I have just been to a technical university that is building a teaching line. Drinking glasses travel between stations on a table, and something has to carry them. They want a four-axis table SCARA robot with a glass gripper. Other schools have asked for the same, so plan on 300 a year.

- **Stations:** up to 550 mm from the robot's axis and as near as 220 mm, over 100° to each side of straight ahead. Lift: 150 mm.
- **Load:** 5 kg on the tool shaft, tool included. The glasses are 76 mm across, up to 0.5 kg filled, and often wet. The school's other tools clamp on a 20 mm round shaft.
- **Pace:** a quarter turn at full reach with 5 kg in 0.8 s, start to stop. It must return to a point within ±0.05 mm.
- **Table:** four holes at 80 x 150 mm for M10 bolts from below. Footprint at most 250 x 320 mm, panel sockets included but not plugs. Two people lift it into place, so 28 kg at most.
- **Supply:** the drives sit in a separate cabinet that feeds 550 W of motors at 200 V, and gives 5, 12 and 24 V. Compressed air is at the table. Student tools need 15 signal wires, two 6 mm air lines and one 4 mm line on the arm.
- **Stopping:** after a stop button the load must not sink and a held glass must not fall. The teacher must then be able to free the lift by hand.
- **Safety:** ISO 10218-1 applies. If the controls fail, the swinging arm must be stopped at the end of its range from full speed with full load, without breaking its structure.
- **Place:** indoors.
- **Cost:** €5,000 works cost with the gripper, without the cabinet, tooling spread over three years.

The designer's answer:

## What the stations ask of the axes

Links of 315 and 235 mm give the 550 mm reach. An elbow range of ±145° brings the shaft in to √(315² + 235² + 2·315·235·cos 145°) = 182 mm. The shoulder turns ±115°.

A quarter turn in 0.8 s needs 4 × 1.57 / 0.8² = 9.8 rad/s². I estimate 3.85 kg m² for the stretched arm with 5 kg, and 0.7 for the shoulder's rotor seen through its gear. A full glass would spill at this pace, so glasses travel slower.

| Axis | Needs | Drive gives, rated / peak |
|---|---|---|
| Shoulder | 4.55 × 9.8 = 45 N m | 0.64 × 81 × 0.75 = 38.9, taken as 38 / 114 N m |
| Elbow, stretched in the same swing | about 15 N m, estimated | 0.48 × 51 × 0.75 = 18 / 54 N m |
| Lift | about 5.7 kg × 9.81 = 56 N | 125 / 375 N |
| Roll, half a turn in 0.5 s with a glass | about 0.5 N m, estimated | 0.32 × 16 × 0.9 = 4.6 / 9.2 N m |

The shoulder exceeds its rated torque only during swings, which may fill up to (38/45)² = 71% of the time. The motors are 200, 150, 100 and 100 W: exactly the cabinet's 550 W.

## Choices that shape the arm

| Question | Taken | Rejected, and why |
|---|---|---|
| Shoulder and elbow gears | strain wave gears with built-in cross-roller bearings | planetary gears: one arc minute of play is 0.16 mm at 550 mm |
| Lift and roll | one shaft through two driven nuts | a slide carrying the roll motor: 0.6 kg more to lift |
| Leads to the outer arm | a conduit arching over the joints | through the joints: motor shafts fill both axes |
| Shoulder stop | long polyurethane buffers | steel pins: 95 J in 1 mm is 95 kN on average |
| Gripper | servo, pinion and two racks | air cylinder: needs a valve and a regulator, and doesn't report where the jaws stopped |
| Large castings | sand casting | pressure dies: see the cost sum below |

The shoulder motor hangs inside the pedestal's neck, which keeps the footprint small. The elbow motor stands in the outer arm. Each gear's flexspline is bolted to the motor's side, so nominal 80:1 and 50:1 become 81 and 51.

## A shaft that lifts and turns

The 20 mm shaft has a helical groove for the screw nut and four straight ones for the spline nut. Its length follows from the stroke: 400, less 34 of free tool end, 30 for two collars with pads and 160 over both nuts and pulleys, leaves 176 mm. Of this, 170 is used.

A 32:48 belt drives the screw nut, lead 20 mm. Two belt stages, 18:72 and 20:80, turn the spline nut. At 9.2 N m the second belt pulls 9.2 / 0.0382 = 240 N, so it is 20 mm wide; the first is 10.

Turning the spline nut alone also moves the shaft up or down, so the controller turns both motors together. For the same reason both need brakes. The lift brake holds 0.5 × 1.5 × 2π / 0.02 = 236 N against 56 N. A button on the arm frees both. The load then drops unless a hand holds it, so the button needs a warning label, which isn't in the model yet.

The spline nut's ring sits in a 56 mm bore and guides the shaft. The screw nut's ring floats in 56.5 mm and is tightened after the shaft has run its stroke, so the nuts don't fight each other.

## Stopping a runaway arm

At 370°/s, or 6.46 rad/s, the loaded arm and rotor carry ½ × 4.55 × 6.46² = 95 J. A lug under the inner arm meets one of two buffers, 32 mm across and 50 long, just past the range. I estimate 20 mm of squeeze and 12 to 13 kN. The rubber's stiffness must be tested.

Local stress at the stop rib may reach about 145 MPa. A356 yields at 165 in T6, but at 65 to 85 as cast, so heat treatment is required. A motor that still pushes adds 114 × 0.02 / 0.08 = 28.5 J at the buffer, which brings the stress to at least 145 × √(123.5 / 95) = 165 MPa, as the rubber stiffens. Before release the stop rib must be thickened until it stays below 165 / 1.5 = 110 MPa at the tested buffer force, at some cost in weight. The blow also tilts the shoulder gear's bearing, 48 mm higher, with about 0.048 × 12,500 = 600 N m, and at least 680 if the motor still pushes. That must be checked against its catalogue limit; above it, the buffers must be longer and softer.

At the elbow, a bolt head meets a rubber sleeve round a second head. It should take 31 J in 12 of the 20 mm between them, at about 8 kN. Here a pushing motor adds 54 × 0.012 / 0.064 = 10 J, which the test must include. The castings' stress round both bolts has still to be worked out.

## Keeping hold of a wet glass

The servo closes until its current limit, at 0.75 N m. On a pinion of 11.25 mm pitch radius that is 33 N a jaw. With friction of 0.3 the two jaws carry 20 N; a full glass weighs 5 N, and a lift stop asks 15. The jaws open to 98 mm between their rubber cords.

The 12 V feed must be buffered and lie ahead of the stop contactor, so that a stop leaves the grip on.

The stem's four clamp screws, at 440 N each, hold 4 × 440 × 0.02 × 0.25 = 8.8 N m. Four ribs in its bore also key into the shaft's straight grooves, since the roll axis can peak at 9.2 N m. PETG creeps, so the clamp loosens with time; the ribs alone must then take the 6.6 N m of a roll stop with a full glass, at 9 MPa, which needs an endurance test.

## Making 300 a year

Three years make 900 sets. If a pressure die costs €50,000 and a sand pattern with core box €5,000, that is €56 against €6 a casting. Sand cores also form the hollow pedestal. The cost aim therefore decides for sand. Iron would weigh 2.7 times as much for the same sections.

| Pieces | Material | Process and what it asks |
|---|---|---|
| Pedestal, both arms | aluminium A356 | sand cast, T6, milled; draft, 2.5 mm stock on main seats |
| Nut bracket | 6061-T6 | milled from block; no tooling |
| Base plate | 6061-T6 | laser cut, tapped, reamed |
| Gear flanges, countershaft housing | 6061-T6 | turned; rims and bores centre their neighbours |
| Small flange, brake spacers; bearing spacer | 6061-T6; free-cutting steel | turned |
| Nut and counter pulleys, counter pinion | 6061-T6 | from toothed bar, bored true |
| Countershaft, brake hub, collars, eccentrics | steel C45 | turned, milled |
| Caps, generator washers, panels, legs | steel DC01 | laser cut; legs bent |
| Motor plates | steel S235 | laser cut, tapped; the lift's also bent |
| Arm cover, lower cover | ABS | moulded, 2.5 and 2 mm walls |
| Gripper stem, box, frame, jaws | PETG | printed; no core could leave the cranked stem |
| Jaw carriers | PA6 | moulded; racks included |
| Gripper pinion, guide rods | brass, hardened steel | hobbed, sawn |
| Stop sleeve, collar pads, plate seal | NBR | die cut |
| Signal and brake boards | FR4 | etched, fitted with parts |

Motors, gears, shaft with nuts, belts, bearings, brake, servo and connectors are bought.

## Leads that move with the arm

Motor, encoder, brake, earth and user leads and three air tubes rise from the pedestal's rear through a 36 mm conduit into the cover. Rubber inserts grip them at both ends. The top panel offers the 15-way socket and air unions. The gripper's lead runs down the shaft's 14 mm bore; its free 0.8 m takes the roll axis's ±360° as twist, without a slip ring: the cable stands 450° in 0.5 m.

A filled glass can spill beside the 200 V socket, so the connector plate lies on a 1 mm rubber seal. Six screws draw it down; with four, 186 mm of each long side would have nothing to press the seal. The D-sub socket is sealed to IP67, and so are the two round ones while they are plugged. Sealant closes the gaps round the air unions and under the heads of the screws through the plate. The pedestal's face behind the seal is left as cast, too uneven for 1 mm of rubber alone, so a coat of non-setting sealant goes between them.

## Building and servicing it

1. Bolt the pedestal to its base plate, which the table bolts enter from below. Add buffers, shoulder motor and gear.
2. Build the outer arm on the bench: spline nut, countershaft, bracket, shaft, drives, legs and panels.
3. Bolt on the inner arm, then the outer arm through its gear from below.
4. Plug the harness, fit the cover, then close the connector plate.
5. Fit collars and gripper, and set the encoder zeros.

For service the cover slides up the conduit. Both roll belts are tightened from below, the second one first.

## Check against the brief

| Target | Verdict |
|---|---|
| Reach 550, inner 220 mm, ±100° | met: 550, 182, ±115° |
| Lift 150 mm | met: 170 |
| 5 kg; quarter turn in 0.8 s | torque suffices by estimate; to be tested |
| Glass 76 mm, 0.5 kg, wet | fits; grip to be tested |
| 20 mm tool shaft | met: 20 h7, 34 mm free |
| ±0.05 mm | to be tested |
| Table holes 80 x 150, M10 | met: 40 + 40 by 40 + 110 mm, tapped M10 |
| Footprint 250 x 320 | met: 220 x 278 over the sockets |
| 28 kg | 22.4 kg estimated; to be weighed |
| 550 W, 200 V | met: 200 + 150 + 2 × 100 W |
| 15 wires, three air lines | met for other tools; the glass gripper's plug takes the wires' socket |
| Load held, glass kept, hand release | brakes suffice by the sums; grip needs the buffered feed, and the release button the 24 V; to be tested. Not met for the glass if that feed fails or the gripper's lead tears, until the gripper has its spring |
| Swing stops | not met as drawn, since the stop rib lacks margin; to be tested once it is thicker and the gear's bearing and the castings round the elbow's stop bolts are checked |
| ISO 10218-1 | to be assessed with the cabinet |
| Indoors | met for a dry room, not for spills; the covers aren't sealed against water. The connector plate is sealed; before release it and the arm's covers need a splash test |
| €5,000 | not costed; sand patterns, block milling and printing serve it, but parts, work and tooling must be priced before release |

Weak spots:

- A buffer is replaced after a full-speed hit, and the zeros are checked.
- The stop rib may hide a small shrinkage void, I expect away from its loaded root. The thicker rib's first castings must be X-rayed, and their feeding changed if a void reaches loaded metal.
- The roll axis has no hard stop; only the controller protects the gripper's lead. The cabinet must get a monitored limit at ±360°, apart from the motion program.

The gravest, which I don't accept: if the buffered feed itself fails, or the gripper's lead tears, the grip relaxes and a falling glass can cut someone. Before release the gripper needs a spring that holds a full glass until the arm has stopped, and against which the servo can still open the jaws. A lift stop asks 15 N of the grip, so the spring must press each jaw on the glass with 15 / (2 × 0.3) = 25 N. A roll stop pries with 50 N, or 25 N a jaw too, so the spring needs more than that. With the jaws open it must stay below 0.8 / (2 × 0.01125) = 36 N, which the servo holds at its rated torque. Its form and its place have still to be worked out. The model doesn't have this spring yet, and it still has the thinner stop rib.

design.py (build123d, millimetres) builds the pieces and their assembly, and ends with product, the parts list, where each made piece names the folder of its shop programs. Its other words: bodies: what moves as one, the first standing still; joins: how the copies of a body hold; joints: a tree, each at 0 in the pose drawn; stops: copies that meet at the end of a range; couples: gears, screws, belts and cables; cables: drawn only; order: each copy with the way it comes from, and how far; show: about six seconds of the product at work; stands: false if it is held, hung or bolted down; mounted: what a wall, door or bench holds; in_place: wound, tied or threaded where it sits; yearly: how many are made in a year; spec: the ratings, loads, sizes and flows of such a product; drives: what moves each axis; tools: tool points with their payload; unit: two parts of one bought reducer or screw. Part 1 of 5:

FILE: design.py
"""Four-axis table SCARA, 550 mm reach, with a printed gripper for drinking glasses."""

import math
from functools import cache
from types import SimpleNamespace as Sizes

from build123d import *


# ---------------------------------------------------------------- axes
INNER_LINK, OUTER_LINK = 315, 235
SHOULDER_ANGLE, ELBOW_ANGLE, ROLL_ANGLE = 3, 110, -127
SHOULDER_RANGE, ELBOW_RANGE, ROLL_RANGE = 115, 145, 360
INNER_Z, OUTER_Z, TOOL_Z = 372, 454, 100  # undersides above the table

# ---------------------------------------------------------------- shop sizes
PITCH = {3: 0.5, 4: 0.7, 5: 0.8, 6: 1, 8: 1.25, 10: 1.5}
CLEAR = {3: 3.4, 4: 4.5, 5: 5.5, 6: 6.6, 10: 11}
LEAD_IN, PILOT_PLAY, LIGHT_PRESS, GLUE_PLAY = 0.5, 0.04, 0.01, 0.1
DOWEL_TRAVEL = 2  # the second dowel of a pair stands in a slot that points at the first
EDGE_BREAK, SEAT_LEAD, THREAD_CHAMFER, KEY_SEAT = 0.2, 0.3, 0.8, 0.6  # a key sinks into its shaft by this share of its height
STOCK, DRAFT, POCKET_DRAFT, CAST_FILLET = 2.5, 1, 1.5, 3
SHEET, SLOT_WASHER_T, LUG_T, LUG_L = 2, 0.8, 0.8, 11  # sheet is bent on an inside radius of its thickness
UP = (Align.CENTER, Align.CENTER, Align.MIN)
DOWN = (Align.CENTER, Align.CENTER, Align.MAX)
CENTRE = [(0, 0)]


def ring_of(circle, count, start=0, about=(0, 0)):
    """Points evenly spaced on a pitch circle."""
    turns = [math.radians(start + 360 * k / count) for k in range(count)]
    return [(about[0] + circle / 2 * math.cos(t), about[1] + circle / 2 * math.sin(t)) for t in turns]


def pairs(*points):
    """Each point and its mirror image across the centre line."""
    return [(x, side * y) for x, y in points for side in (1, -1)]


def shifted(points, by):
    return [(x + by, y) for x, y in points]


# ---------------------------------------------------------------- motors, gears and belts
# Servo motor faces: 60 square with a 50 spigot, 40 square with a 30 spigot.
SHOULDER_MOTOR = Sizes(square=60, length=90, spigot=50, circle=70, screws=4, shaft=14, reach=30, key=5)
ELBOW_MOTOR = Sizes(square=40, length=82, spigot=30, circle=46, screws=2, shaft=8, reach=25, key=2)
BELT_MOTOR = Sizes(square=40, length=70, spigot=30, circle=46, screws=2, shaft=8, reach=40, key=0)
BRAKED_MOTOR = Sizes(**{**vars(BELT_MOTOR), "length": 105, "reach": 30})
MOTOR_EAR, ENCODER_L, SOCKET_H, SHAFT_FLAT, KEY_L = 6, 20, 4, 0.5, 14
# Hat-type strain wave gears of sizes 25 and 20; heights count from the hat's face.
SHOULDER_GEAR = Sizes(d=110, circle=102, ring=24, output=85, output_circle=77, height=34, cup=63, screw=4, cord=1.5,
                      seals=(91, 66), ratio=81, thread=14, plate=10, spigot=90, motor=SHOULDER_MOTOR)
ELBOW_GEAR = Sizes(d=90, circle=84, ring=18, output=70, output_circle=62, height=29, cup=51, screw=3, cord=1,
                   seals=(75, 54), ratio=51, thread=10, plate=10, spigot=64, motor=ELBOW_MOTOR)
GEAR_SCREWS, HAT_T, SPLINE_T = 12, 3, 9
FLANGE_RIM, FLANGE_RIM_H, SPIGOT_H, SPIGOT_WALL = 2.5, 3, 5, 3.5
MOTOR_CORD, MOTOR_GLAND, MOTOR_THREAD_L = 1, (1.4, 0.75), 7.1  # the O-ring round a motor's spigot; its room, wide and deep
WASHER_D, WASHER_T, WASHER_SCREWS = 32, 3, ring_of(22, 3, 60)
# Belts and pulleys of 3 mm pitch (S3M). At the roll axis's peak the first belt pulls 67 N and the second 240 N; each strand is set to half of that.
BELT_PITCH, BELT_W, WIDE_BELT_W, BELT_T, PITCH_DROP = 3, 10, 20, 1.2, 0.38
GROOVE_W, GROOVE_DEPTH, GROOVE_R, GROOVE_TIP_R = 1.95, 1.11, 1.98, 0.28  # the S3M groove: two arcs struck from the pitch line, and rounded tips
SMALL_TEETH, LARGE_TEETH, COUNTER_TEETH, SPLINE_TEETH, LIFT_TEETH, NUT_TEETH = 18, 72, 20, 80, 32, 48
FIRST_BELT, SECOND_BELT, LIFT_BELT = 276, 315, 276
FACE_W, WHEEL_W, WIDE_WHEEL_W, PULLEY_HUB, FLANGE_T, FLANGE_LIP, FLANGE_BEVEL = 11, 13, 21, 7, 1, 2.5, 1.5
PULLEY_HUB_D, SET_SCREW_Z = {SMALL_TEETH: 14, LIFT_TEETH: 24}, FACE_W + FLANGE_T + PULLEY_HUB / 2


def pulley_r(teeth):
    return teeth * BELT_PITCH / math.tau - PITCH_DROP


def flange_r(teeth):
    return round(pulley_r(teeth) + FLANGE_LIP)


def belt_span(length, small, large):
    """The centre distance that a stock belt gives."""
    free = length - BELT_PITCH * (small + large) / 2
    step = (large - small) * BELT_PITCH / math.tau
    return round((free + math.sqrt(free ** 2 - 8 * step ** 2)) / 4, 1)


# ---------------------------------------------------------------- pedestal (heights from the table)
BASE_W, BASE_Y, BASE_T, BASE_R = 220, (-100, 165), 12, 6
TABLE_BOLTS = [(x, y) for x in (40, -40) for y in (-40, 110)]  # from under the table
FOOT_W, FOOT_L, FOOT_H, FOOT_R, FOOT_EDGE, COLUMN_Y = 190, 210, 31, 15, 5, 15
FOOT_BOLTS = [(x, COLUMN_Y + y) for x, y in pairs((82.5, 92.5), (-82.5, 92.5))]
FOOT_SEAT_D, FOOT_SEAT_Z, FOOT_SEAT_OFFSET = 63, 29, 15  # each corner is faced in an arc about a point outside it
FOOT_SEATS = [(x + math.copysign(FOOT_SEAT_OFFSET, x), y + math.copysign(FOOT_SEAT_OFFSET, y)) for x, y in FOOT_BOLTS]
FOOT_DOWELS, FOOT_DOWEL_D, FOOT_DOWEL_L = [(82, COLUMN_Y), (-82, COLUMN_Y)], 6, 16
COLUMN_W, COLUMN_L, COLUMN_H, COLUMN_R, COLUMN_EDGE, COLUMN_WALL = 147, 177, 243, 22, 8, 6
NECK_R, NECK_TOP, NECK_RING = 58, 374, 22
NECK_COLLAR_R, NECK_COLLAR_TOP, NECK_COLLAR_EDGE, NECK_COLLAR_ROOT = 67, 270, 3, 2.5
REAR_W, REAR_Y, REAR_R, REAR_FACE, REAR_WALL = 112, 164, 12, 158, 14  # connector housing
WINDOW_W, WINDOW_H, WINDOW_R, PLATE_Z = 62, 176, 5, 116
PLATE_W, PLATE_H, PLATE_SEAL_T = 92, 200, 1  # the width leaves the seal 3 beside the earth lug's recess
PLATE_SCREWS = pairs((38, 93), (-38, 93)) + [(38, 0), (-38, 0)]
DUCT_Y, DUCT_SEAT_Z, DUCT_HOLE, CEILING_Z = 118, 241, 32.5, COLUMN_H - COLUMN_WALL
NECK_CUT_D, NECK_CUT_Z = 113, 369  # the neck's top is milled where the arm's skirt runs round it, 2.5 clear
# Just past each end of the range, a lug under the inner arm meets a buffer on the rib behind the neck.
# One buffer stops the stretched and loaded arm from full speed, and has room to bulge beside the neck and under the arm
BUFFER = Sizes(d=32, length=50, stud=6, stud_l=12, thread_l=13.5)
STOP_ANGLE, STOP_R, STOP_SETBACK, STOP_Z, STOP_STOCK = 160, 80, 10, 348, 2
STOP_RIB_ROOT, STOP_RIB_BACK, STOP_RIB_CORNER, STOP_RELIEF_R = 48, 99, 5, 27  # the relief in the rib's back passes the conduit's fitting
STOP_SEAT_Z, STOP_SEAT_CORNER = 330, 5
STOP_CORE_Z = STOP_SEAT_Z - COLUMN_WALL  # the rib is hollow below the seats
EARTH_AT, EARTH_SEAT_D, EARTH_SEAT_H = (36, -25), 14, 5  # in the rear face, under the connector plate
# Sockets on the connector plate, from its middle
POWER_AT, SIGNAL_AT, USER_AT, BOARD_AT = (0, -70), (0, -35), (0, -10), (0, 53)
AIR_AT = [(-20, 11), (20, 11), (0, 11)]
# Inside the plate: the earth bar, with one way for each conductor; a square socket for each motor's lead, each with its coding rib in another place;
# and a flat one for the 24 V lead. No plug enters another's socket
EARTH_BAR = Sizes(at=(23, -56), ways=7, pitch=4.5, width=8, height=12, ear=1.5, fixings=pairs((0, 21)), screw=4,
                  mouth=(3.2, 3.2, 1), plug_x=0, codes=())
SOCKET_STRIP = Sizes(at=(-22, -57), ways=4, pitch=10, width=12, height=14, ear=2.5, fixings=pairs((0, 24)), screw=3,
                     mouth=(7, 7, 5), plug_x=1.5, feed_x=-4, codes=(-2.4, -0.8, 0.8, 2.4))
BRAKE_SOCKET = Sizes(at=(-24.5, -16), ways=1, pitch=12, width=8, height=9, ear=2.5, fixings=pairs((0, 10)), screw=3,
                     mouth=(3, 10, 4), plug_x=1.5, feed_x=-2, codes=(3,))
STUD_D, CODE_RIB = 4, 1
ROUND_HOLE, ROUND_SCREWS = 23, pairs((12, 12), (-12, 12))
DSUB_HOLE, DSUB_BACK, DSUB_SCREWS = (28.8, 11.4), (27.5, 10.7), [(-16.65, 0), (16.65, 0)]  # D-sub, shell size A (IEC 60807): cut-out, rear shell and screws
AIR_THREAD = {6: 12, 4: 10}
AIR_TUBES = (6, 6, 4)
BOARD_W, BOARD_H, BOARD_T, BOARD_GAP, BOARD_SCREWS = 56, 60, 1.6, 8, pairs((24, 26), (-24, 26))
BOARD_INLET, BOARD_PLUGS = (0, -24), [(-9, 15), (9, 15), (-9, 24), (9, 24)]
CELL_Y, CELL_PINS, CELL_PEGS = -1, 37.8, 16.95  # a holder for a 2/3 A cell
STANDOFF_D, CLINCH_D, SOCKET_HOLE, JACK_POST_H, PLUG_SEAT_Z = {3: 4.2, 4: 7.1}, 5.4, 3.2, 5, 18

# ---------------------------------------------------------------- inner arm (heights from its underside)
INNER_H, SHOULDER_R, ELBOW_R, BEAM_W, BEAM_BLEND, INNER_EDGE = 73, 65, 56.5, (100, 90), 50, 4
INNER_WALL, INNER_ROOF, INNER_RIB = 5.5, 6, 4.5
SKIRT_D, HUB_T, WELL_D, ELBOW_WELL_D, ELBOW_SEAT_D, PILOT_H = 118, 11, 87, 88, 76, 3
CAP_D, CAP_T, CAP_PLAY, CAP_LAND, CAP_SCREWS = 104, 1.5, 0.6, 3, ring_of(97, 4, 45)
STOP_LUG_X, STOP_LUG_NARROW, STOP_LUG_H, STOP_LUG_R, STOP_LUG_ROOT, STOP_LUG_RIM = (66, 104), 19, 40, 3, 2, 4
STOP_LUG_FLANK = 35  # square to the buffer when that is half way in
# At the elbow a bolt under the outer arm meets an end of a sleeve of 90 Shore A, 2 degrees past the range. The sleeve lies in a groove, round a second bolt.
# At full speed with 5 kg it takes 31 J in 12 of the 20 mm between the two heads, with 8 kN at the end
ELBOW_STOP_R, STOP_BOLT, STOP_BOLT_L, STOP_WASHER_T, STOP_SPOT_D, STOP_SPOT = 64, 10, 20, 2, 21, 1.5
SLEEVE_R, SLEEVE_ANGLE, SLEEVE_CORNER, SLEEVE_BORE, SLEEVE_T = (48, 80), 26, 2, 15.2, 8
SLEEVE_INNER_ARC, SLEEVE_OUTER_ARC = (SLEEVE_R[0], 22), (40, 30)  # radius and half angle; the outer edge falls back where the lower cover swings past
TRACK_W, TRACK_ANGLE, TRACK_DEPTH, STOP_BOSS_D = 32.6, 48, 3, 22
ELBOW_STOP, TRACK_Z = [(INNER_LINK - ELBOW_STOP_R, 0)], INNER_H - TRACK_DEPTH
STOP_THREAD_L, CAP_THREAD_L = STOP_BOLT_L + 2.5, 8
SHOULDER_GEAR_Z = NECK_TOP + SHOULDER_GEAR.plate
SHOULDER_FACE = SHOULDER_GEAR_Z + SHOULDER_GEAR.height - INNER_Z

# ---------------------------------------------------------------- outer arm (heights from its underside)
ARM_REAR, ARM_NOSE, ARM_W, ARM_R, RIM_Z, PARTING_Z = -98, 283, 98, 30, 73, 56
CHIN = [(PARTING_Z, ARM_REAR, ARM_R), (28, -82, 37), (0, -52, 45)]  # height, rear end, corner radius
BARREL_R, BARREL_BLEND, RIM_WALL = 57, 8, 4.5
GEAR_POCKET_D, GEAR_SEAT_Z, DECK_Z, DECK_TOP, NOSE_DECK_TOP, NOSE_DECK_X = 97, 26, 37, 41, 50, 141
TUB_REAR, SHELF_Z, BAY_REAR, BAY_STEP, BAY_WALL = -76, 58, 79, 138, 7
ELBOW_GEAR_Z = GEAR_SEAT_Z - ELBOW_GEAR.plate
ELBOW_FACE = OUTER_Z + ELBOW_GEAR_Z - ELBOW_GEAR.height - INNER_Z
COUNTER_X = OUTER_LINK - belt_span(SECOND_BELT, COUNTER_TEETH, SPLINE_TEETH)
ROLL_MOTOR_X = COUNTER_X - belt_span(FIRST_BELT, SMALL_TEETH, LARGE_TEETH)
LIFT_MOTOR_X = OUTER_LINK - belt_span(LIFT_BELT, LIFT_TEETH, NUT_TEETH)
LEG_PAD, LEG_PAD_Z, LEG_SCREWS = 76, 43, pairs((28, 27), (-28, 27))
ARM_EARTH_X, ARM_EARTH_D, ARM_EARTH_Z, EARTH_THREAD_L = -58, 24, DECK_TOP - 1.5, 8.5
MOTOR_WELL = (ROLL_MOTOR_X - 33, ROLL_MOTOR_X + 39, 78, 14)  # the roll motor stands in a well of the deck: ends, width and corner radius
# The roll motor's plate and the countershaft's housing slide on the deck. Their screws and eccentrics are worked from below, behind the lower cover
ROLL_SLIDE = Sizes(x=ROLL_MOTOR_X, under=18, top=27, seat=(-27, 36, 68), opening=32, travel=5, screws=pairs((-3, 24.5), (11, 24.5)))
COUNTER_SLIDE = Sizes(x=COUNTER_X, under=DECK_Z, top=46, seat=(-24, 36, 58), opening=33, travel=3, screws=pairs((-10, 22.5), (10, 22.5)))
SLIDES, SLIDE_NOSE, SLIDE_SEAT_R, SLIDE_SLOT_W, SLIDE_SPOT_W, SLIDE_SPOT = (ROLL_SLIDE, COUNTER_SLIDE), 20, 10.5, 5, 10, 2
ECCENTRIC_D, ECCENTRIC_H, ECCENTRIC_THROW, ECCENTRIC_THREAD, ECCENTRIC_L, ECCENTRIC_THREAD_L, ECCENTRIC_KEY = 12, 4, 2.5, 6, 15, 10, 3
ECCENTRIC_X, ECCENTRIC_SOCKET, ECCENTRIC_HOLE, ECCENTRIC_SPOT_D = SLIDE_NOSE + ECCENTRIC_D / 2, ECCENTRIC_KEY + 0.05, 6.1, 14
ROLL_PLATE_W, ROLL_PLATE_T = 60, 5
PAN_SCREWS, PAN_BOSS = pairs((120, 37.5), (270, 30)), 6.5
PAN_THREAD_L, LEG_THREAD_L, BRACKET_THREAD_L, NUT_THREAD_L, EAR_THREAD_L = 9, 9.5, 11, 9, 10

# Ball screw spline 20 x 20: nut flanges 72, seats 56, six holes on 64
SHAFT_D, SHAFT_BORE, SHAFT_L, LEAD, SHAFT_TOP, FREE_END = 20, 14, 400, 20, 262, 34
NUT_SEAT_D, NUT_FLANGE_D, NUT_FLANGE_T, NUT_RING_H, NUT_D, NUT_NOSE, NUT_PILOT = 56, 72, 6, 21, 43.5, 12, 25
NUT_SCREWS, NUT_GAP, BALL_D, BALL_ROWS = ring_of(64, 6, 30), 1.6, 4, (-9, 0)
SPLINE_NUT = Sizes(length=63, screws=ring_of(36, 4, 45), teeth=SPLINE_TEETH, wheel=WIDE_WHEEL_W, pulley=34)
SCREW_NUT = Sizes(length=48, screws=ring_of(31, 4, 45), teeth=NUT_TEETH, wheel=WHEEL_W, pulley=WHEEL_W)
TOOL_FLAT_Z, TOOL_FLAT_L, TOOL_FLAT, GRIPPER_LEAD_D = 15, 10, 1, 5
GROMMET_L, GROMMET_BORE, GROMMET_LIP = 12, 10, 1.5  # the lead's plug, 9 across its corners, passes it
# The spline nut's ring sits on its 56 in the arm and guides the shaft. The screw nut's ring floats, and is tightened once the shaft has been run through its stroke.
SPLINE_SEAT_Z, NUT_DECK_X, NUT_DECK_TOP, NUT_RECESS_D, NUT_FLOAT_D, PULLEY_ROOM_D = 52, 195, 63, NUT_FLANGE_D + 1, NUT_SEAT_D + 0.5, 83
WHEEL_BORE, WHEEL_HUB_D, WHEEL_PILOT_H, HEAD_SINK = 21.5, 48, 2, (7.5, 4.5)
LIGHT_D, LIGHT_HOLES = 8, ring_of(59, 8, 22.5)
COUNTER_LIGHT_D, COUNTER_LIGHT_HOLES = 14, ring_of(47, 6, 30)  # a key passes through them to the housing's screws and eccentric
SPLINE_END_Z = SPLINE_SEAT_Z - NUT_FLANGE_T - NUT_NOSE
FIRST_Z, SECOND_Z = 0, SPLINE_END_Z - WIDE_WHEEL_W
COLLAR_D, COLLAR_H, COLLAR_SLIT, COLLAR_SCREW_X, COLLAR_SEAT_Y, COLLAR_NOTCH, PAD_T = 38, 12, 1.5, 14, 4.5, 6, 3
PAD_BORE, PAD_D = SHAFT_D + 1, COLLAR_D - 1
SHAFT_END = SHAFT_TOP - SHAFT_L

# Countershaft in two 6000 bearings (C 4.55 kN), with the second belt next to them: 270 N on the lower one, 65 000 h at full speed
BEARING_BORE, BEARING_D, BEARING_W, BEARING_GAP, BEARING_RINGS = 10, 26, 8, 8, (15.1, 20.9)
HOUSING_D, HOUSING_FLANGE_D, HOUSING_FLANGE_T, HOUSING_SHOULDER, SPACER_D = 32, 57, 8, 23, 14
SPACER_BORE, COUNTER_BORE, MOTOR_BORE = BEARING_BORE + 0.2, BEARING_BORE + 0.02, BELT_MOTOR.shaft + 0.02
COUNTER_KEY, COUNTER_KEY_L, COUNTER_THREAD, COUNTER_THREAD_L, RELIEF, CENTRE_HOLE = 3, 25, 8, 7, (6.2, 2), 2.5
COUNTER_HEAD_H, COUNTER_HUB_H, NUT_RECESS = 2, 2, (22, 5)
BEARING_Z = SPLINE_END_Z + FLANGE_T + COUNTER_HUB_H
HOUSING_H = 2 * BEARING_W + BEARING_GAP

# Nut bracket (from the shaft's axis and the rim)
BRACKET_H, BRACKET_LEG_H, FORK_T, BRACKET_W, FORK_W, BRACKET_R, BRACKET_NOSE = 62, 35, 12, 88, 72, 25, 43
BRACKET_SCREWS, BRACKET_DOWELS, DOWEL_D, DOWEL_L = pairs((-33, 37), (34, 29)), pairs((-47, 37)), 4, 12
REAR_FOOT, FRONT_FOOT, EAR_L, EAR_FLANK, EAR_H = (-54, -26, 30), (27, 22), 14, 8, 14
MOTOR_WINDOW, TIP_RELIEF_D, TIP_RELIEF_H = (-25, 23, 45), 8, 2
BRACKET_TOP = RIM_Z + BRACKET_H
LIFT_Z = BRACKET_TOP + NUT_NOSE

# Motor plate and brake
MOTOR_PLATE_T, MOTOR_PLATE_W, MOTOR_PLATE_END, TAB_X, TAB_H, TENSION_X, TENSION_L = 4, 70, 24, -37, 12, -31, 12
TENSION_SCREWS = pairs((-7, 27))  # height and side, clear of the motor behind the tab
PLATE_SLOTS, SLOT_TRAVEL, BRAKE_SCREWS, MOTOR_PLATE_BORE = pairs((-16, 29), (2, 29)), 3, ring_of(56, 3, 60), BELT_MOTOR.spigot + 0.4
BRAKE_SPACER_D, BRAKE_SPACER_L, BRAKE_D, BRAKE_H, BRAKE_EAR_T = 7, 24, 44, 26, 2
HUB_D, HUB_SQUARE, HUB_COLLAR, HUB_L, HUB_CHAMFER = 17, 13, 7, 13, 1
BRAKE_Z = BRACKET_TOP + MOTOR_PLATE_T + BRAKE_SPACER_L
HUB_Z = LIFT_Z + WHEEL_W + 1.5

# Covers and what they carry
COVER_WALL, COVER_EDGE, ROOF_Z = 2.5, 10, 226
ROOF_REAR, ROOF_FLAT, ROOF_NOSE = 196, (15, 120), 171
SWELL_TOP = 170  # the elbow's barrel runs on up the cover's flanks and fades out here
SWELL_X = math.sqrt((BARREL_R + BARREL_BLEND) ** 2 - (ARM_W / 2 + BARREL_BLEND) ** 2)
COVER_SCREW_X, COVER_SCREW_Z, COVER_POST_Y, COVER_SEAT_T = (8, OUTER_LINK), 114, (49.7, 45.7), 1.8  # at the elbow and at the shaft
COVER_SEATS = [(x, y + COVER_SEAT_T) for x, y in zip(COVER_SCREW_X, COVER_POST_Y)]
COVER_DIMPLE, COVER_PAD, COVER_PLAY, EAR_Y = (10, 22, 3), 10, 0.1, COVER_POST_Y[1]  # a dimple's floor, mouth and depth
FITTING_X, FITTING_D, FITTING_H, SHAFT_HOLE_D = -60, 50, 42, 42
GUARD_Z = LIFT_Z + WHEEL_W + 2  # the cover's sleeve round the shaft ends just over the pulley
PANEL_X, PANEL_Z, PANEL_LAP, PANEL_SCREWS = (21, 118), 223, 4, pairs((44, 27), (104, 27))
PANEL_USER, PANEL_AIR, PANEL_BUTTON, PANEL_LAMP = (42, 0), [(68, 11), (68, -11), (90, 11)], (90, -11), (106, 0)
LAMP_HOLE, BUTTON_L, LAMP_L, TERMINAL_X, TERMINAL_L = 8, 14, 16, (2, -2), 4
DUCT_PLATE_X, DUCT_PLATE_Z, DUCT_PLATE_R, DUCT_SCREWS = (-87, -34), 186, 19, pairs((-71, 27), (-49, 27))
LEG_Y, LEG_FLANGE, COVER_POST_L = 37.7, 17, 14
LEG_FOOT, LEG_REAR, LEG_FRONT = (-36, 36), (-77, -43), (36, 112)
# The brake board stands inside the right leg. Only the two brakes' sockets are alike
BRAKE_BOARD = Sizes(at=(83, 178), w=50, h=36, screws=pairs((21, 14), (-21, 14)), socket_h=6,
                    supply=(8, -11), lift=(-12, 0), roll=(-8, -11), button=(-2, 11), lamp=(-12, 11))
BRAKE_BOARD_POSTS = [(BRAKE_BOARD.at[0] + x, BRAKE_BOARD.at[1] + z) for x, z in BRAKE_BOARD.screws]
PAN_REAR, PAN_INSET, PAN_H, PAN_WALL, PAN_DRAFT, PAN_POST_D = 76, 4, 5, 2, 2, 7
CONDUIT_D, FITTING_BORE, FITTING_THREAD_L, RELIEF_INSERT_H = 36, 27, 16, 12
# Each lead's diameter and its place in the conduit
LANES = {"elbow power": (5, -9.5, 0), "elbow encoder": (4, -4, 0), "lift power": (5, -6.5, 7), "lift encoder": (4, -1.5, 10),
         "roll power": (5, -6.5, -7), "roll encoder": (4, -1.5, -10), "brake": (3, 0, -4.5), "earth": (3, 0, 4.5), "user": (6, 9.5, 0),
         "air 1": (6, 5.5, 7.5), "air 2": (6, 5.5, -7.5), "air 3": (4, 3, 0)}

# ---------------------------------------------------------------- gripper (heights from its underside, jaws toward +x)
BOX_REAR, BOX_FRONT, BOX_W, BOX_H, BOX_R, BOX_WALL, LID_T, PRINT_PLAY = -20, 55, 104, 54, 5, 4, 3, 0.2
STEM_D, STEM_BORE, STEM_EDGE, ROOF_TOP, CRANK, CRANK_TOP = 40, 12, 1, 80, 11, 125
STEM_WALL = 2.5  # the tube is hollow up to the clamp
STEM_TOP = OUTER_Z + SHAFT_END + FREE_END - TOOL_Z
# The clamp's four screws bear on washers: 440 N each (0.25 N m) is 15 MPa on the print, and holds 8.8 N m. A roll stop with a full glass asks 6.6 N m.
CLAMP_GAP, CLAMP_SLIT_L, CLAMP_SEAT_Y, CLAMP_FLUTE_D = 1.5, 46, 8, 9
CLAMP_WASHER_ROOM, CLAMP_NUT_ROOM, SMALL_WASHER_T = 7.4, 5.9, 0.5
STEM_KEY_D, STEM_KEY_L = 2, 20  # four ribs key into the shaft's straight grooves; alone they take the 6.6 N m at 9 MPa
LOCK_Z, LOCK_NUT_Y, LOCK_NUT_ROOM = STEM_TOP - FREE_END + TOOL_FLAT_Z, 13.5, 7.3  # a set screw on the shaft's flat, in a nut that is trapped from the bore
LEAD_CLAMP = Sizes(at=(5, -22.5), z=44, length=20, width=9, height=4, tooth=0.6, screws=[(7, 0), (-7, 0)])  # grips the white lead's jacket in the box
CLAMP_SCREWS = [(x, STEM_TOP - z) for x in (14.3, -14.3) for z in (9, 25)]
BOX_POSTS, FRAME_POSTS, POST_D, PILOT_D = pairs((-14.5, 46.5), (22, 46.5)), pairs((49, 44)), 9, 2.4
MIDDLE_POST, MIDDLE_POST_H = [(51, 0)], 7
DRIVE_Z, SERVO_X, SERVO_Y, SERVO_H, SERVO_TAB_X = (BOX_WALL + BOX_H) / 2, (-14, 22), (-10, 30), 20, 12  # standard servo
SERVO_PLAY, SERVO_OUTLET_X, SERVO_OUTLET_L, CRADLE_T = 0.6, -10, 4, 8
SERVO_SCREWS = [(y, DRIVE_Z + z) for y in (-14, 34) for z in (5, -5)]
PINION = Sizes(module=1.25, angle=20, shift=0, backlash=0.15)
PINION_TEETH, PINION_W, PINION_BORE, PINION_SOCKET, RACK_X, RACK_END = 18, 7.5, 6, 4, (23, 30.5), -6
SERRATIONS, SERRATION_ROOT, SERRATION_PLAY = 25, 5.4, 0.05
PINION_R = PINION.module * PINION_TEETH / 2
RACK_Z = PINION_R + 0.3  # the racks stand off their pitch line, so that the mesh bears 0.6 of error in height
FRAME_X, FRAME_T, FRAME_WINDOW_H, JAW_OPEN, JAW_STROKE = 31, 4, 32, 12, 15  # the cords close to 68 across
# Each carrier has an outer rod of its own, with two LM6UU bushes 37 apart (223 N each at the servo's stall, of 265), and one bush on the middle rod
ROD_D, ROD_X, ROD_Z, BUSH_D, BUSH_L, BUSH_SINK = 6, 39, 16, 12, 19, 0.5
CARRIER_X, CARRIER_Y, CARRIER_TAIL, CARRIER_GAP, RACK_TOP, NOSE_X, NOSE_H = (31, 47), (18, 40), -17, 0.6, 16, 56, 30
CARRIER_R, CARRIER_WALL, CARRIER_BORE, CARRIER_DRAFT, NOSE_BACK, NOSE_ROOT = (ROD_Z - CARRIER_GAP) / 2, 2.2, 11, 0.6, CARRIER_X[1] + CARRIER_GAP, 8.5
RODS = [(ROD_X, DRIVE_Z + z) for z in (ROD_Z, 0, -ROD_Z)]
BUSH_SEATS = [(CARRIER_Y[1], -1, ROD_Z), (CARRIER_TAIL, 1, ROD_Z), (CARRIER_Y[0] + 1, 1, 0)]  # mouth, way in and height
JAW_SCREWS, JAW_PILOT_L = [(y, z) for y in (23.5, 34.5) for z in (10, -10)], 9.5
JAW_T, JAW_Z, FINGER_H, GLASS_X, GLASS_R, FINGER_T, FINGER_ARC = 8, (8, 47), 22, 104, 38, 8, (55, 171)
JAW_EDGE, JAW_POCKET, JAW_POCKET_Z = 1.2, (3, 2.5, 4.5), (4, -4)
CORD_D, CORD_Z, CORD_ARC = 3, (13, 25), (62, 168)
TIP_HOLE_ANGLE, JAW_HOLE_DEPTH, HEEL_HOLE_Z = 60, 4, 12
ROD_L = BOX_W - 2 * BOX_WALL - 1


# ================================================================ features
def turned(profile, mode=Mode.ADD, at=(0, 0)):
    """Revolves a half section of (radius, height) about an upright axis."""
    with BuildSketch(Plane.XZ, mode=Mode.PRIVATE) as section:
        Polygon(*profile, align=None)
    with Locations(at):
        add(revolve(section.sketch, Axis.Z, mode=Mode.PRIVATE), mode=mode)


def bored(points, d, start, end, lead=0.0, plane=Plane.XY):
    """Round holes from height start to height end, with a lead-in at the start."""
    way = math.copysign(1, end - start)
    with Locations(plane), Locations(*[(x, y, min(start, end)) for x, y in points]):
        Cylinder(d / 2, abs(end - start), align=UP, mode=Mode.SUBTRACT)
    if lead:
        with Locations(plane), Locations(*[(x, y, start + way * lead / 2) for x, y in points]):
            Cone(*(d / 2 + lead, d / 2)[::int(way)], lead, mode=Mode.SUBTRACT)


def tapped(points, size, start, end, plane=Plane.XY):
    """Blind threads from start to end, drilled two pitches deeper."""
    bored(points, size, start, end, plane=plane)
    bored(points, size - PITCH[size], end, end + math.copysign(2 * PITCH[size], end - start), plane=plane)


def dowel_holes(points, start, way, depth, d=DOWEL_D):
    """Reamed holes, drilled a little deeper."""
    bored(points, d, start, start + way * depth)
    bored(points, round(d - 0.2, 1), start + way * depth, start + way * (depth + 1))


def dowel_slot(points, d):
    """The slot at the second of two dowels."""
    (x0, y0), (x1, y1) = points
    with BuildSketch() as slot:
        with Locations((x1, y1)):
            SlotCenterToCenter(DOWEL_TRAVEL, d, rotation=math.degrees(math.atan2(y1 - y0, x1 - x0)))
    return slot.sketch


def slotted(points, travel, width, start, end):
    """Slots along x, from height start to height end."""
    with BuildSketch(mode=Mode.PRIVATE) as slots:
        with Locations(*points):
            SlotCenterToCenter(travel, width)
    raised(slots.sketch, start, end, mode=Mode.SUBTRACT)


def raised(sketch, start, end, taper=0.0, mode=Mode.ADD):
    """Extrudes a plan between two heights; a taper narrows it on the way."""
    return extrude(Pos(0, 0, start) * sketch, abs(end - start), dir=(0, 0, math.copysign(1, end - start)), taper=taper, mode=mode)


def block(x, y, z, mode=Mode.ADD):
    """A box between two limits on each axis."""
    with Locations((sum(x) / 2, sum(y) / 2, sum(z) / 2)):
        Box(abs(x[1] - x[0]), abs(y[1] - y[0]), abs(z[1] - z[0]), mode=mode)


def oblong(x0, x1, width, radius=0):
    """A plan from x0 to x1, even about the centre line."""
    with BuildSketch() as plan:
        with Locations(((x0 + x1) / 2, 0)):
            RectangleRounded(x1 - x0, width, radius) if radius else Rectangle(x1 - x0, width)
    return plan.sketch


def corners(sketch):
    """The vertices at which an outline breaks."""
    def breaks(vertex):
        ways = [e.tangent_at(end) for e in sketch.edges() for end in (0, 1) if (e.position_at(end) - Vector(vertex)).length < 1e-5]
        return abs(ways[0].dot(ways[1])) < 0.999
    return [v for v in sketch.vertices() if breaks(v)]


def toothed(teeth, form, tip):
    """The outline of a hobbed wheel, with a tooth on +x."""
    pitch, angle = teeth * form.module / 2, math.radians(form.angle)
    base, root = pitch * math.cos(angle), pitch - form.module * (1.25 - form.shift)
    thick = form.module * (math.pi / 2 + 2 * form.shift * math.tan(angle)) - form.backlash

    def point(r, side, k):
        roll = math.acos(min(base / r, 1))
        turn = 2 * math.pi * k / teeth + side * (thick / 2 / pitch + math.tan(angle) - angle - math.tan(roll) + roll)
        return r * math.cos(turn), r * math.sin(turn)

    flank = (root, (root + tip) / 2, tip)
    with BuildSketch() as wheel:
        with BuildLine():
            for k in range(teeth):
                ThreePointArc(*[point(r, -1, k) for r in flank])
                RadiusArc(point(tip, -1, k), point(tip, 1, k), -tip)
                ThreePointArc(*[point(r, 1, k) for r in flank[::-1]])
                Line(point(root, 1, k), point(root, -1, k + 1))
        make_face()
    return wheel.sketch


def groove_side():
    """One side of a groove as (depth, half width): the floor, the flank's middle and end, and the tip radius's middle and end."""
    floor, joint = math.asin((PITCH_DROP + GROOVE_DEPTH) / GROOVE_R), math.asin((PITCH_DROP + GROOVE_TIP_R) / (GROOVE_R + GROOVE_TIP_R))
    centre = (GROOVE_R + GROOVE_TIP_R) * math.cos(joint) - GROOVE_W / 2
    flank = [(GROOVE_R * math.sin(a) - PITCH_DROP, GROOVE_R * math.cos(a) - GROOVE_W / 2) for a in (floor, (floor + joint) / 2, joint)]
    return flank + [(GROOVE_TIP_R * (1 - math.sin(a)), centre - GROOVE_TIP_R * math.cos(a)) for a in (joint / 2 + math.pi / 4, math.pi / 2)]


def groove_points(teeth, k, side):
    """That side of a pulley's k-th groove; the first groove lies on +x."""
    turns = [(pulley_r(teeth) - depth, math.tau * k / teeth + side * half / (pulley_r(teeth) - depth)) for depth, half in groove_side()]
    return [(r * math.cos(turn), r * math.sin(turn)) for r, turn in turns]


def pulley_plan(teeth):
    """The outline of an S3M pulley."""
    left, right, following = groove_points(teeth, 0, -1), groove_points(teeth, 0, 1), groove_points(teeth, 1, -1)
    with BuildLine(mode=Mode.PRIVATE) as pitch:
        for side in (left, right):
            ThreePointArc(*side[:3])
            ThreePointArc(*side[2:])
        Line(left[0], right[0])
        RadiusArc(right[-1], following[-1], -pulley_r(teeth))
    with BuildSketch() as wheel:
        make_face([edge.rotate(Axis.Z, 360 * k / teeth) for k in range(teeth) for edge in pitch.edges()])
    return wheel.sketch


def bent_flange(plane, width, reach, thick):
    """A flange bent at the plane's origin, its outside corner: it comes down y and leaves along x."""
    outer = 2 * thick
    with BuildSketch(plane, mode=Mode.PRIVATE) as section:
        with BuildLine():
            Line((0, outer), (thick, outer))
            RadiusArc((thick, outer), (outer, thick), -thick)
            Polyline((outer, thick), (reach, thick), (reach, 0), (outer, 0))
            RadiusArc((outer, 0), (0, outer), outer)
        make_face()
    extrude(section.sketch, width / 2, both=True)


def lean(height, degrees=DRAFT):
    return height * math.tan(math.radians(degrees))


# ================================================================ pedestal
REAR_PLANE = Plane((0, REAR_FACE, PLATE_Z), x_dir=(-1, 0, 0), z_dir=(0, 1, 0))
STOP_TURNS = {side: Rot(0, 0, side * STOP_ANGLE - 90) * Pos(0, side * STOP_SETBACK) for side in (1, -1)}  # x runs out along a buffer's seat
STOP_PLANES = [Plane(turn * Pos(STOP_R, 0, STOP_Z) * Rot(side * 90, 0, 0)) for side, turn in STOP_TURNS.items()]
STOP_RIB_SPREAD = lean(NECK_CUT_Z - CEILING_Z)


def base_plan():
    with BuildSketch() as plan:
        with Locations((0, sum(BASE_Y) / 2)):
            RectangleRounded(BASE_W, BASE_Y[1] - BASE_Y[0], BASE_R)
    return plan.sketch


def make_base_plate():
    with BuildPart() as plate:
        raised(base_plan(), 0, BASE_T)
        chamfer(plate.edges().group_by(Axis.Z)[-1], LEAD_IN)
        bored(FOOT_BOLTS + TABLE_BOLTS, 10, 0, BASE_T)
        dowel_holes(FOOT_DOWELS, BASE_T, -1, FOOT_DOWEL_L / 2, FOOT_DOWEL_D - LIGHT_PRESS)
    return plate.part


def column_plan(inset=0, rear=0):
    """The column and the narrower connector housing behind it, at the table."""
    front, back, side, housing = COLUMN_Y - COLUMN_L / 2 + inset, COLUMN_Y + COLUMN_L / 2 - inset, COLUMN_W / 2 - inset, REAR_W / 2 - inset
    half = [((side, front), COLUMN_R - inset), ((side, back), REAR_R - inset / 2), ((housing, back), 5 + inset / 2), ((housing, REAR_Y - rear), REAR_R + 4 - inset)]
    outline = half + [((-x, y), r) for (x, y), r in half[::-1]]
    with BuildSketch() as plan:
        Polygon(*[at for at, _ in outline], align=None)
        for at, r in outline:
            fillet(plan.vertices().sort_by_distance((*at, 0))[0], r)
    return plan.sketch


def stop_rib_plan(back, inset=0):
    """The stop rib at its foot: a wedge from inside the neck to its back, with stock and draft over both buffers' seats"""
    root = (STOP_TURNS[1] * Pos(STOP_RIB_ROOT, inset - STOP_STOCK - STOP_RIB_SPREAD)).position
    wide = root.X + lean(back - root.Y, 180 - STOP_ANGLE)
    with BuildSketch() as plan:
        Polygon((root.X, root.Y), (wide, back), (-wide, back), (-root.X, root.Y), align=None)
        fillet(plan.vertices().group_by(Axis.Y)[-1], STOP_RIB_CORNER)
    return plan.sketch


@cache
def pedestal_outside():
    """The casting's skin, with stock under the foot and over the neck."""
    top = NECK_TOP + STOCK
    with BuildPart() as skin:
        column = raised(column_plan(), BASE_T - STOCK, COLUMN_H, DRAFT)
        raised(Pos(0, COLUMN_Y) * oblong(-FOOT_W / 2, FOOT_W / 2, FOOT_L, FOOT_R), BASE_T - STOCK, FOOT_H, POCKET_DRAFT)
        ledge = skin.faces().filter_by(Plane.XY).sort_by(Axis.Z)[-2].edges()
        fillet([e for e in ledge if column.distance_to(e.position_at(0.5)) > 1], FOOT_EDGE)
        ledge = skin.faces().filter_by(Plane.XY).sort_by(Axis.Z)[-2].edges()
        fillet([e for e in ledge if column.distance_to(e.position_at(0.5)) < 1], CAST_FILLET)
        fillet(skin.edges().group_by(Axis.Z)[-1], COLUMN_EDGE)
        turned([(0, CEILING_Z), (NECK_R + lean(top - CEILING_Z), CEILING_Z), (NECK_R, top), (0, top)])
        raised(stop_rib_plan(STOP_RIB_BACK), CEILING_Z, NECK_CUT_Z, DRAFT)
        turned([(0, COLUMN_H), (STOP_RELIEF_R, COLUMN_H), (STOP_RELIEF_R + STOP_RIB_SPREAD, NECK_CUT_Z), (0, NECK_CUT_Z)], Mode.SUBTRACT, (0, DUCT_Y))
        fillet(skin.edges().filter_by(lambda e: e.geom_type != GeomType.LINE and e.bounding_box().size.Z > 60), CAST_FILLET)
        with BuildSketch(Plane.XZ):  # the collar at the neck's foot
            collar, root = NECK_COLLAR_R - lean(NECK_COLLAR_TOP - CEILING_Z), NECK_R + lean(top - NECK_COLLAR_TOP) - EDGE_BREAK
            Polygon((0, CEILING_Z), (NECK_COLLAR_R, CEILING_Z), (collar, NECK_COLLAR_TOP), (root, NECK_COLLAR_TOP),
                    (root, NECK_COLLAR_TOP + 2 * CAST_FILLET), (0, NECK_COLLAR_TOP + 2 * CAST_FILLET), align=None)
            for r, size in ((collar, NECK_COLLAR_EDGE), (root, NECK_COLLAR_ROOT)):
                fillet(vertices().sort_by_distance((r, NECK_COLLAR_TOP, 0))[0], size)
        revolve(axis=Axis.Z)
    return skin.part


@cache
def pedestal_room():
    """The core: column, connector housing, stop rib and neck, with a thick ring left for the gear's screws"""
    bore = SHOULDER_GEAR.spigot / 2 - STOCK
    with BuildPart() as room:
        raised(column_plan(COLUMN_WALL, REAR_WALL), BASE_T - STOCK, CEILING_Z, DRAFT)
        fillet(room.edges().group_by(Axis.Z)[-1], CAST_FILLET)
        add(cast_room(stop_rib_plan(DUCT_Y - STOP_RELIEF_R - COLUMN_WALL, COLUMN_WALL), CEILING_Z, STOP_CORE_Z, DRAFT))
        with BuildSketch(Plane.XZ):
            collar, step = NECK_COLLAR_R - COLUMN_WALL, NECK_COLLAR_TOP - COLUMN_WALL
            knees = [(collar - 1, step - 1), (NECK_R - 4, step + 2)]
            Polygon((0, CEILING_Z - 5), (collar, CEILING_Z - 5), *knees, (NECK_R - 5.5, NECK_TOP - 2 * NECK_RING),
                    (bore, NECK_TOP - NECK_RING), (bore, NECK_TOP + STOCK), (0, NECK_TOP + STOCK), align=None)
            for knee in knees:
                fillet(vertices().sort_by_distance((*knee, 0))[0], CAST_FILLET)
        revolve(axis=Axis.Z)
    return room.part


@cache
def pedestal_casting():
    """The core also forms the upright rear face, its window and the recess for the earth lug"""
    with BuildPart() as casting:
        add(pedestal_outside())
        add(pedestal_room(), mode=Mode.SUBTRACT)
        split(bisect_by=REAR_PLANE.offset(-PLATE_SEAL_T), keep=Keep.BOTTOM)
        with BuildSketch(REAR_PLANE):
            RectangleRounded(WINDOW_W, WINDOW_H, WINDOW_R)
        extrude(amount=-REAR_WALL - 2, taper=POCKET_DRAFT, mode=Mode.SUBTRACT)
        with Locations(REAR_PLANE), Locations(EARTH_AT):
            Cone(EARTH_SEAT_D / 2 - 0.5, EARTH_SEAT_D / 2, EARTH_SEAT_H, align=DOWN, mode=Mode.SUBTRACT)
    return casting.part


def make_pedestal():
    gear, far = SHOULDER_GEAR, 2 * REAR_Y
    with BuildPart() as pedestal:
        add(pedestal_casting())
        block((-far, far), (-far, far), (BASE_T, NECK_TOP), Mode.INTERSECT)
        bored(FOOT_BOLTS, CLEAR[10], BASE_T, FOOT_H)
        bored(FOOT_SEATS, FOOT_SEAT_D, FOOT_H + CAST_FILLET, FOOT_SEAT_Z)
        dowel_holes(FOOT_DOWELS, BASE_T, 1, FOOT_DOWEL_L / 2 + 1, FOOT_DOWEL_D)
        raised(dowel_slot(FOOT_DOWELS, FOOT_DOWEL_D), BASE_T, BASE_T + FOOT_DOWEL_L / 2 + 1, mode=Mode.SUBTRACT)
        bored(CENTRE, gear.spigot, NECK_TOP, NECK_TOP - 2 * NECK_RING, LEAD_IN)
        tapped(ring_of(gear.circle, GEAR_SCREWS), gear.screw, NECK_TOP, NECK_TOP - gear.thread)
        bored([(0, DUCT_Y)], FITTING_D, COLUMN_H + 1, DUCT_SEAT_Z)
        bored([(0, DUCT_Y)], DUCT_HOLE, DUCT_SEAT_Z, CEILING_Z - 1)
        turned([(NECK_CUT_D / 2, NECK_CUT_Z), (NECK_COLLAR_R, NECK_CUT_Z), (NECK_COLLAR_R, NECK_TOP), (NECK_CUT_D / 2, NECK_TOP)], Mode.SUBTRACT)
        for (side, turn), plane in zip(STOP_TURNS.items(), STOP_PLANES):
            seat = oblong(STOP_R - BUFFER.d / 2 - STOP_SEAT_CORNER, 2 * STOP_R, 2 * STOP_SEAT_CORNER, STOP_SEAT_CORNER - 0.01)
            raised(turn * Pos(0, -side * STOP_SEAT_CORNER) * seat, STOP_SEAT_Z, NECK_TOP, mode=Mode.SUBTRACT)
            tapped(CENTRE, BUFFER.stud, 0, -BUFFER.thread_l, plane=plane)
        bored([*PLATE_SCREWS, EARTH_AT], 4, 0, -REAR_WALL - 2, plane=REAR_PLANE)
    return pedestal.part


def connector_plate_plan():
    """The laser-cut outline"""
    with BuildSketch() as plan:
        RectangleRounded(PLATE_W, PLATE_H, 5)
        with Locations(*PLATE_SCREWS):
            Circle(CLEAR[4] / 2, mode=Mode.SUBTRACT)
        with Locations(POWER_AT, SIGNAL_AT):
            Circle(ROUND_HOLE / 2, mode=Mode.SUBTRACT)
        with Locations(USER_AT):
            RectangleRounded(*DSUB_HOLE, 2, mode=Mode.SUBTRACT)
        for at, tube in zip(AIR_AT, AIR_TUBES):
            with Locations(at):
                Circle(AIR_THREAD[tube] / 2 + 0.2, mode=Mode.SUBTRACT)
    return plan.sketch


def around(at, points):
    return [(at[0] + x, at[1] + y) for x, y in points]


FLANGE_SCREWS = around(POWER_AT, ROUND_SCREWS) + around(SIGNAL_AT, ROUND_SCREWS)
STRIP_SCREWS = around(SOCKET_STRIP.at, SOCKET_STRIP.fixings) + around(BRAKE_SOCKET.at, BRAKE_SOCKET.fixings)
SOCKET_SCREWS = FLANGE_SCREWS + around(USER_AT, DSUB_SCREWS) + STRIP_SCREWS
BOARD_POSTS, EARTH_STUDS = around(BOARD_AT, BOARD_SCREWS), around(EARTH_BAR.at, EARTH_BAR.fixings)


def make_connector_plate():
    with BuildPart() as plate:
        raised(connector_plate_plan(), 0, SHEET)
        bored(SOCKET_SCREWS, SOCKET_HOLE, 0, SHEET)
        bored(EARTH_STUDS, STUD_D, 0, SHEET)
        bored(BOARD_POSTS, STANDOFF_D[3], 0, SHEET)
    return plate.part


def make_plate_seal():
    """Keeps spills out between the connector plate and the pedestal"""
    with BuildPart() as seal:
        with BuildSketch():
            RectangleRounded(PLATE_W, PLATE_H, 5)
            RectangleRounded(WINDOW_W, WINDOW_H, WINDOW_R, mode=Mode.SUBTRACT)
        extrude(amount=PLATE_SEAL_T)
        bored(PLATE_SCREWS, CLEAR[4], 0, PLATE_SEAL_T)
    return seal.part


def make_signal_board():
    """Relays the four encoder lines and adds their backup cell"""
    with BuildPart() as board:
        raised(oblong(-BOARD_W / 2, BOARD_W / 2, BOARD_H), 0, BOARD_T)
        bored(BOARD_SCREWS + [(side * CELL_PEGS / 2, CELL_Y) for side in (1, -1)], 3.2, 0, BOARD_T)
    return board.part

# ================================================================ shoulder and elbow drives
def motor_screws(motor):
    return ring_of(motor.circle, motor.screws, 45)


def motor_gland(gear):
    """The step for the O-ring and the lead-in of the motor's pilot, from the motor's face inward."""
    pilot, seat, (wide, deep) = gear.motor.spigot / 2, -gear.plate, MOTOR_GLAND
    return [(pilot + wide, seat), (pilot + wide, seat + deep), (pilot + EDGE_BREAK, seat + deep), (pilot, seat + deep + EDGE_BREAK)]


def motor_flange(gear):
    """Centres the motor below and the gear above; z = 0 is the gear's seat. The motor's screw holes are blind, to keep the grease in."""
    c, rim, pilot, seat = LEAD_IN, gear.d / 2, gear.motor.spigot / 2, -gear.plate
    spigot, cup, foot = (gear.spigot - PILOT_PLAY) / 2, gear.spigot / 2 - SPIGOT_WALL, -gear.plate - SPIGOT_H
    with BuildPart() as flange:
        turned([(pilot, 0), (rim, 0), (rim, FLANGE_RIM_H - c), (rim + c, FLANGE_RIM_H), (rim + FLANGE_RIM, FLANGE_RIM_H),
                (rim + FLANGE_RIM, seat), (spigot, seat), (spigot, foot + c), (spigot - c, foot), (cup, foot), (cup, seat),
                *motor_gland(gear)])
        bored(ring_of(gear.circle, GEAR_SCREWS), CLEAR[gear.screw], 0, seat)
        tapped(motor_screws(gear.motor), 4, seat, seat + MOTOR_THREAD_L)
    return flange.part


def make_shoulder_flange():
    return motor_flange(SHOULDER_GEAR)


def make_elbow_flange():
    return motor_flange(ELBOW_GEAR)


def make_generator_washer():
    with BuildPart() as washer:
        Cylinder(WASHER_D / 2, WASHER_T, align=UP)
        bored(CENTRE, CLEAR[4], 0, WASHER_T)
        bored(WASHER_SCREWS, CLEAR[3], 0, WASHER_T)
    return washer.part


def seal_groove(gear, bore, z):
    r, depth = bore / 2 + gear.cord / 2, 0.75 * gear.cord
    turned([(r - 0.7 * gear.cord, z - depth), (r + 0.7 * gear.cord, z - depth), (r + 0.7 * gear.cord, z + depth), (r - 0.7 * gear.cord, z + depth)], Mode.SUBTRACT)


def flexspline(gear):
    """Its teeth and the circular spline's are not drawn"""
    cup, rim, hat = gear.cup / 2, gear.d / 2 - PILOT_PLAY / 2, gear.output / 2 + 1
    with BuildPart() as part:
        turned([(rim - LEAD_IN, 0), (rim, LEAD_IN), (rim, HAT_T), (hat, HAT_T), (hat - 1, 2), (cup, 2), (cup, gear.height - 1),
                (cup - 0.8, gear.height - 1), (cup - 0.8, 1.2), (hat - 1, 1.2), (hat, 0)])
        seal_groove(gear, gear.seals[0], 0)
        bored(ring_of(gear.circle, GEAR_SCREWS), CLEAR[gear.screw], 0, HAT_T)
    return part.part


def race(gear, r):
    """The crossed rollers' track, from below."""
    middle = (HAT_T + gear.ring) / 2 - 1
    return [(r, middle - 3), (r + 3, middle), (r, middle + 3)]


def bearing_outer_ring(gear):
    bore, rim = gear.output / 2 + 1.05, gear.d / 2 - 0.1
    with BuildPart() as part:
        turned([(rim, gear.ring), (rim, HAT_T), (bore, HAT_T), *race(gear, bore), (bore, gear.ring - 3), (bore + 2, gear.ring - 3), (bore + 2, gear.ring)])
        bored(ring_of(gear.circle, GEAR_SCREWS), CLEAR[gear.screw], 0, gear.ring)
    return part.part


def bearing_seal(gear):
    lip, seat = gear.output / 2 + 1.02, gear.output / 2 + 3.05
    with BuildPart() as part:
        turned([(lip, gear.ring - 1), (seat - 0.8, gear.ring - 1), (seat - 0.8, gear.ring - 3), (seat, gear.ring - 3), (seat, gear.ring), (lip, gear.ring)])
    return part.part


def bearing_inner_ring(gear):
    bore, rim, top = gear.cup / 2 + 1.5, gear.output / 2 + 1, gear.height - SPLINE_T
    with BuildPart() as part:
        turned([(bore, top), (bore, HAT_T + 1), (rim, HAT_T + 1), *race(gear, rim), (rim, top)])
        bored(ring_of(gear.output_circle, GEAR_SCREWS), gear.screw, top, top - 12)
    return part.part


def circular_spline(gear):
    bore, rim, foot = gear.cup / 2 + 0.1, (gear.output - PILOT_PLAY) / 2, gear.height - SPLINE_T
    with BuildPart() as part:
        turned([(bore, foot), (rim, foot), (rim, gear.height - LEAD_IN), (rim - LEAD_IN, gear.height), (bore, gear.height)])
        seal_groove(gear, gear.seals[1], gear.height)
        bored(ring_of(gear.output_circle, GEAR_SCREWS), CLEAR[gear.screw], foot, gear.height)
    return part.part


def shaft_tip(gear):
    return gear.motor.reach - gear.plate


def wave_generator(gear):
    bore, hub, cam, tip, key = gear.motor.shaft / 2 + 0.01, WASHER_D / 2, gear.cup / 2 - 0.85, shaft_tip(gear), gear.motor.key
    with BuildPart() as part:
        turned([(bore + LEAD_IN, 3), (hub - 1, 3), (hub - 1, tip - 4), (cam - 5, tip - 4), (cam - 5, gear.height - SPLINE_T), (cam, gear.height - SPLINE_T),
                (cam, gear.height - 2), (hub + 1, gear.height - 2), (hub + 1, tip), (bore, tip), (bore, 3 + LEAD_IN)])
        block((0, bore + key / 2), (-key / 2 - 0.01, key / 2 + 0.01), (0, tip), Mode.SUBTRACT)
        bored(WASHER_SCREWS, 3, tip, tip - 9)
    return part.part


def motor_case(motor):
    """A servo motor's case with its stator; its face is z = 0 and its shaft points up."""
    half, back = motor.square / 2, ENCODER_L - motor.length
    with BuildPart() as case:
        with BuildSketch():
            Rectangle(motor.square, motor.square)
            Circle(motor.circle / 2 + 4.5, mode=Mode.INTERSECT)
        extrude(amount=back)
        for x, y in ring_of(motor.circle, 4, 45):
            block((x - math.copysign(4.2, x), 2 * x), (y - math.copysign(4.2, y), 2 * y), (back, -MOTOR_EAR), Mode.SUBTRACT)
        Cylinder((motor.spigot - PILOT_PLAY) / 2, 2.5, align=UP)
        block((-half - SOCKET_H, -half), (-6, 6), (back + 2, back + 12))
        bored(motor_screws(motor), CLEAR[4], 0, -MOTOR_EAR)
        bored(CENTRE, motor.shaft + 0.06, 2.5, back)
        bored(CENTRE, half + 1, -10, back + 8)
    return case.part


def motor_rotor(motor):
    r, back, key = motor.shaft / 2, ENCODER_L - motor.length, motor.key
    with BuildPart() as rotor:
        turned([(0, back - 6), (r, back - 6), (r, back + 8.05), (motor.square / 4, back + 8.05), (motor.square / 4, -10.05), (r, -10.05),
                (r, motor.reach - LEAD_IN), (r - LEAD_IN, motor.reach), (0, motor.reach)])
        if key:
            with BuildSketch(Plane.YZ.offset(r - KEY_SEAT * key)):
                with Locations((0, motor.reach - KEY_L / 2 - 1.5)):
                    SlotOverall(KEY_L, key, rotation=90)
            extrude(amount=key, mode=Mode.SUBTRACT)
            bored(CENTRE, 4, motor.reach, motor.reach - 11)
        else:
            block((r - SHAFT_FLAT, r), (-r, r), (3, motor.reach), Mode.SUBTRACT)
    return rotor.part


def encoder(motor):
    r, back = motor.square / 2 - 1, ENCODER_L - motor.length
    with BuildPart() as part:
        turned([(0, -motor.length), (r - 2, -motor.length), (r, 2 - motor.length), (r, back), (r - 3, back), (r - 3, back - 7), (0, back - 7)])
        block((-r - 1 - SOCKET_H, 2 - r), (-6, 6), (4 - motor.length, back - 6))
    return part.part


def parallel_key(size, length):
    """Lies along z and stands out toward +x from the floor of its seat."""
    with BuildPart() as key:
        with BuildSketch(Plane.YZ):
            SlotOverall(length, size, rotation=90)
        extrude(amount=size)
    return key.part


# ================================================================ inner arm
def beam_plan(inset=0):
    with BuildSketch() as plan:
        Polygon((0, inset - BEAM_W[0] / 2), (INNER_LINK, inset - BEAM_W[1] / 2), (INNER_LINK, BEAM_W[1] / 2 - inset), (0, BEAM_W[0] / 2 - inset), align=None)
    return plan.sketch


def stop_lug_plan(more=0.0, rounded=True):
    """The shoulder's stop lug, widening outward"""
    inner, outer = STOP_LUG_X
    narrow = STOP_LUG_NARROW / 2
    wide = narrow + lean(outer - inner, STOP_LUG_FLANK)
    with BuildSketch() as plan:
        Polygon((inner, -narrow), (outer, -wide), (outer, wide), (inner, narrow), align=None)
        if more:
            offset(amount=more, kind=Kind.INTERSECTION)
        if rounded:
            fillet(plan.vertices(), STOP_LUG_R + more)
    return plan.sketch


def track_plan():
    """The groove in which the elbow's stop sleeve lies and the outer arm's bolt runs"""
    with BuildSketch() as plan:
        SlotArc(CenterArc((INNER_LINK, 0), sum(SLEEVE_R) / 2, 180 - TRACK_ANGLE, 2 * TRACK_ANGLE, mode=Mode.PRIVATE), TRACK_W)
    return plan.sketch


def rib_pockets():
    """Six pockets between the walls, a long rib, a cross rib and the stop lug's boss, which reaches both walls"""
    with BuildSketch() as plan:
        add(beam_plan(INNER_WALL))
        Circle(SHOULDER_R, mode=Mode.SUBTRACT)
        with Locations((INNER_LINK, 0)):
            Circle(CAP_D / 2 + CAP_LAND, mode=Mode.SUBTRACT)
        with Locations(*ELBOW_STOP):
            SlotCenterPoint((STOP_BOSS_D / 2, 0), (0, 0), STOP_BOSS_D, mode=Mode.SUBTRACT)
        add(stop_lug_plan(STOP_LUG_RIM, rounded=False), mode=Mode.SUBTRACT)
        with Locations((INNER_LINK / 2, 0)):
            Rectangle(INNER_LINK, INNER_RIB, mode=Mode.SUBTRACT)
            Rectangle(INNER_RIB, BEAM_W[0], mode=Mode.SUBTRACT)
        fillet(corners(plan), 6)
    return plan.sketch


def inner_arm_plan():
    with BuildSketch() as plan:
        add(beam_plan())
        Circle(SHOULDER_R)
        with Locations((INNER_LINK, 0)):
            Circle(ELBOW_R)
        fillet(corners(plan), BEAM_BLEND)
    return plan.sketch
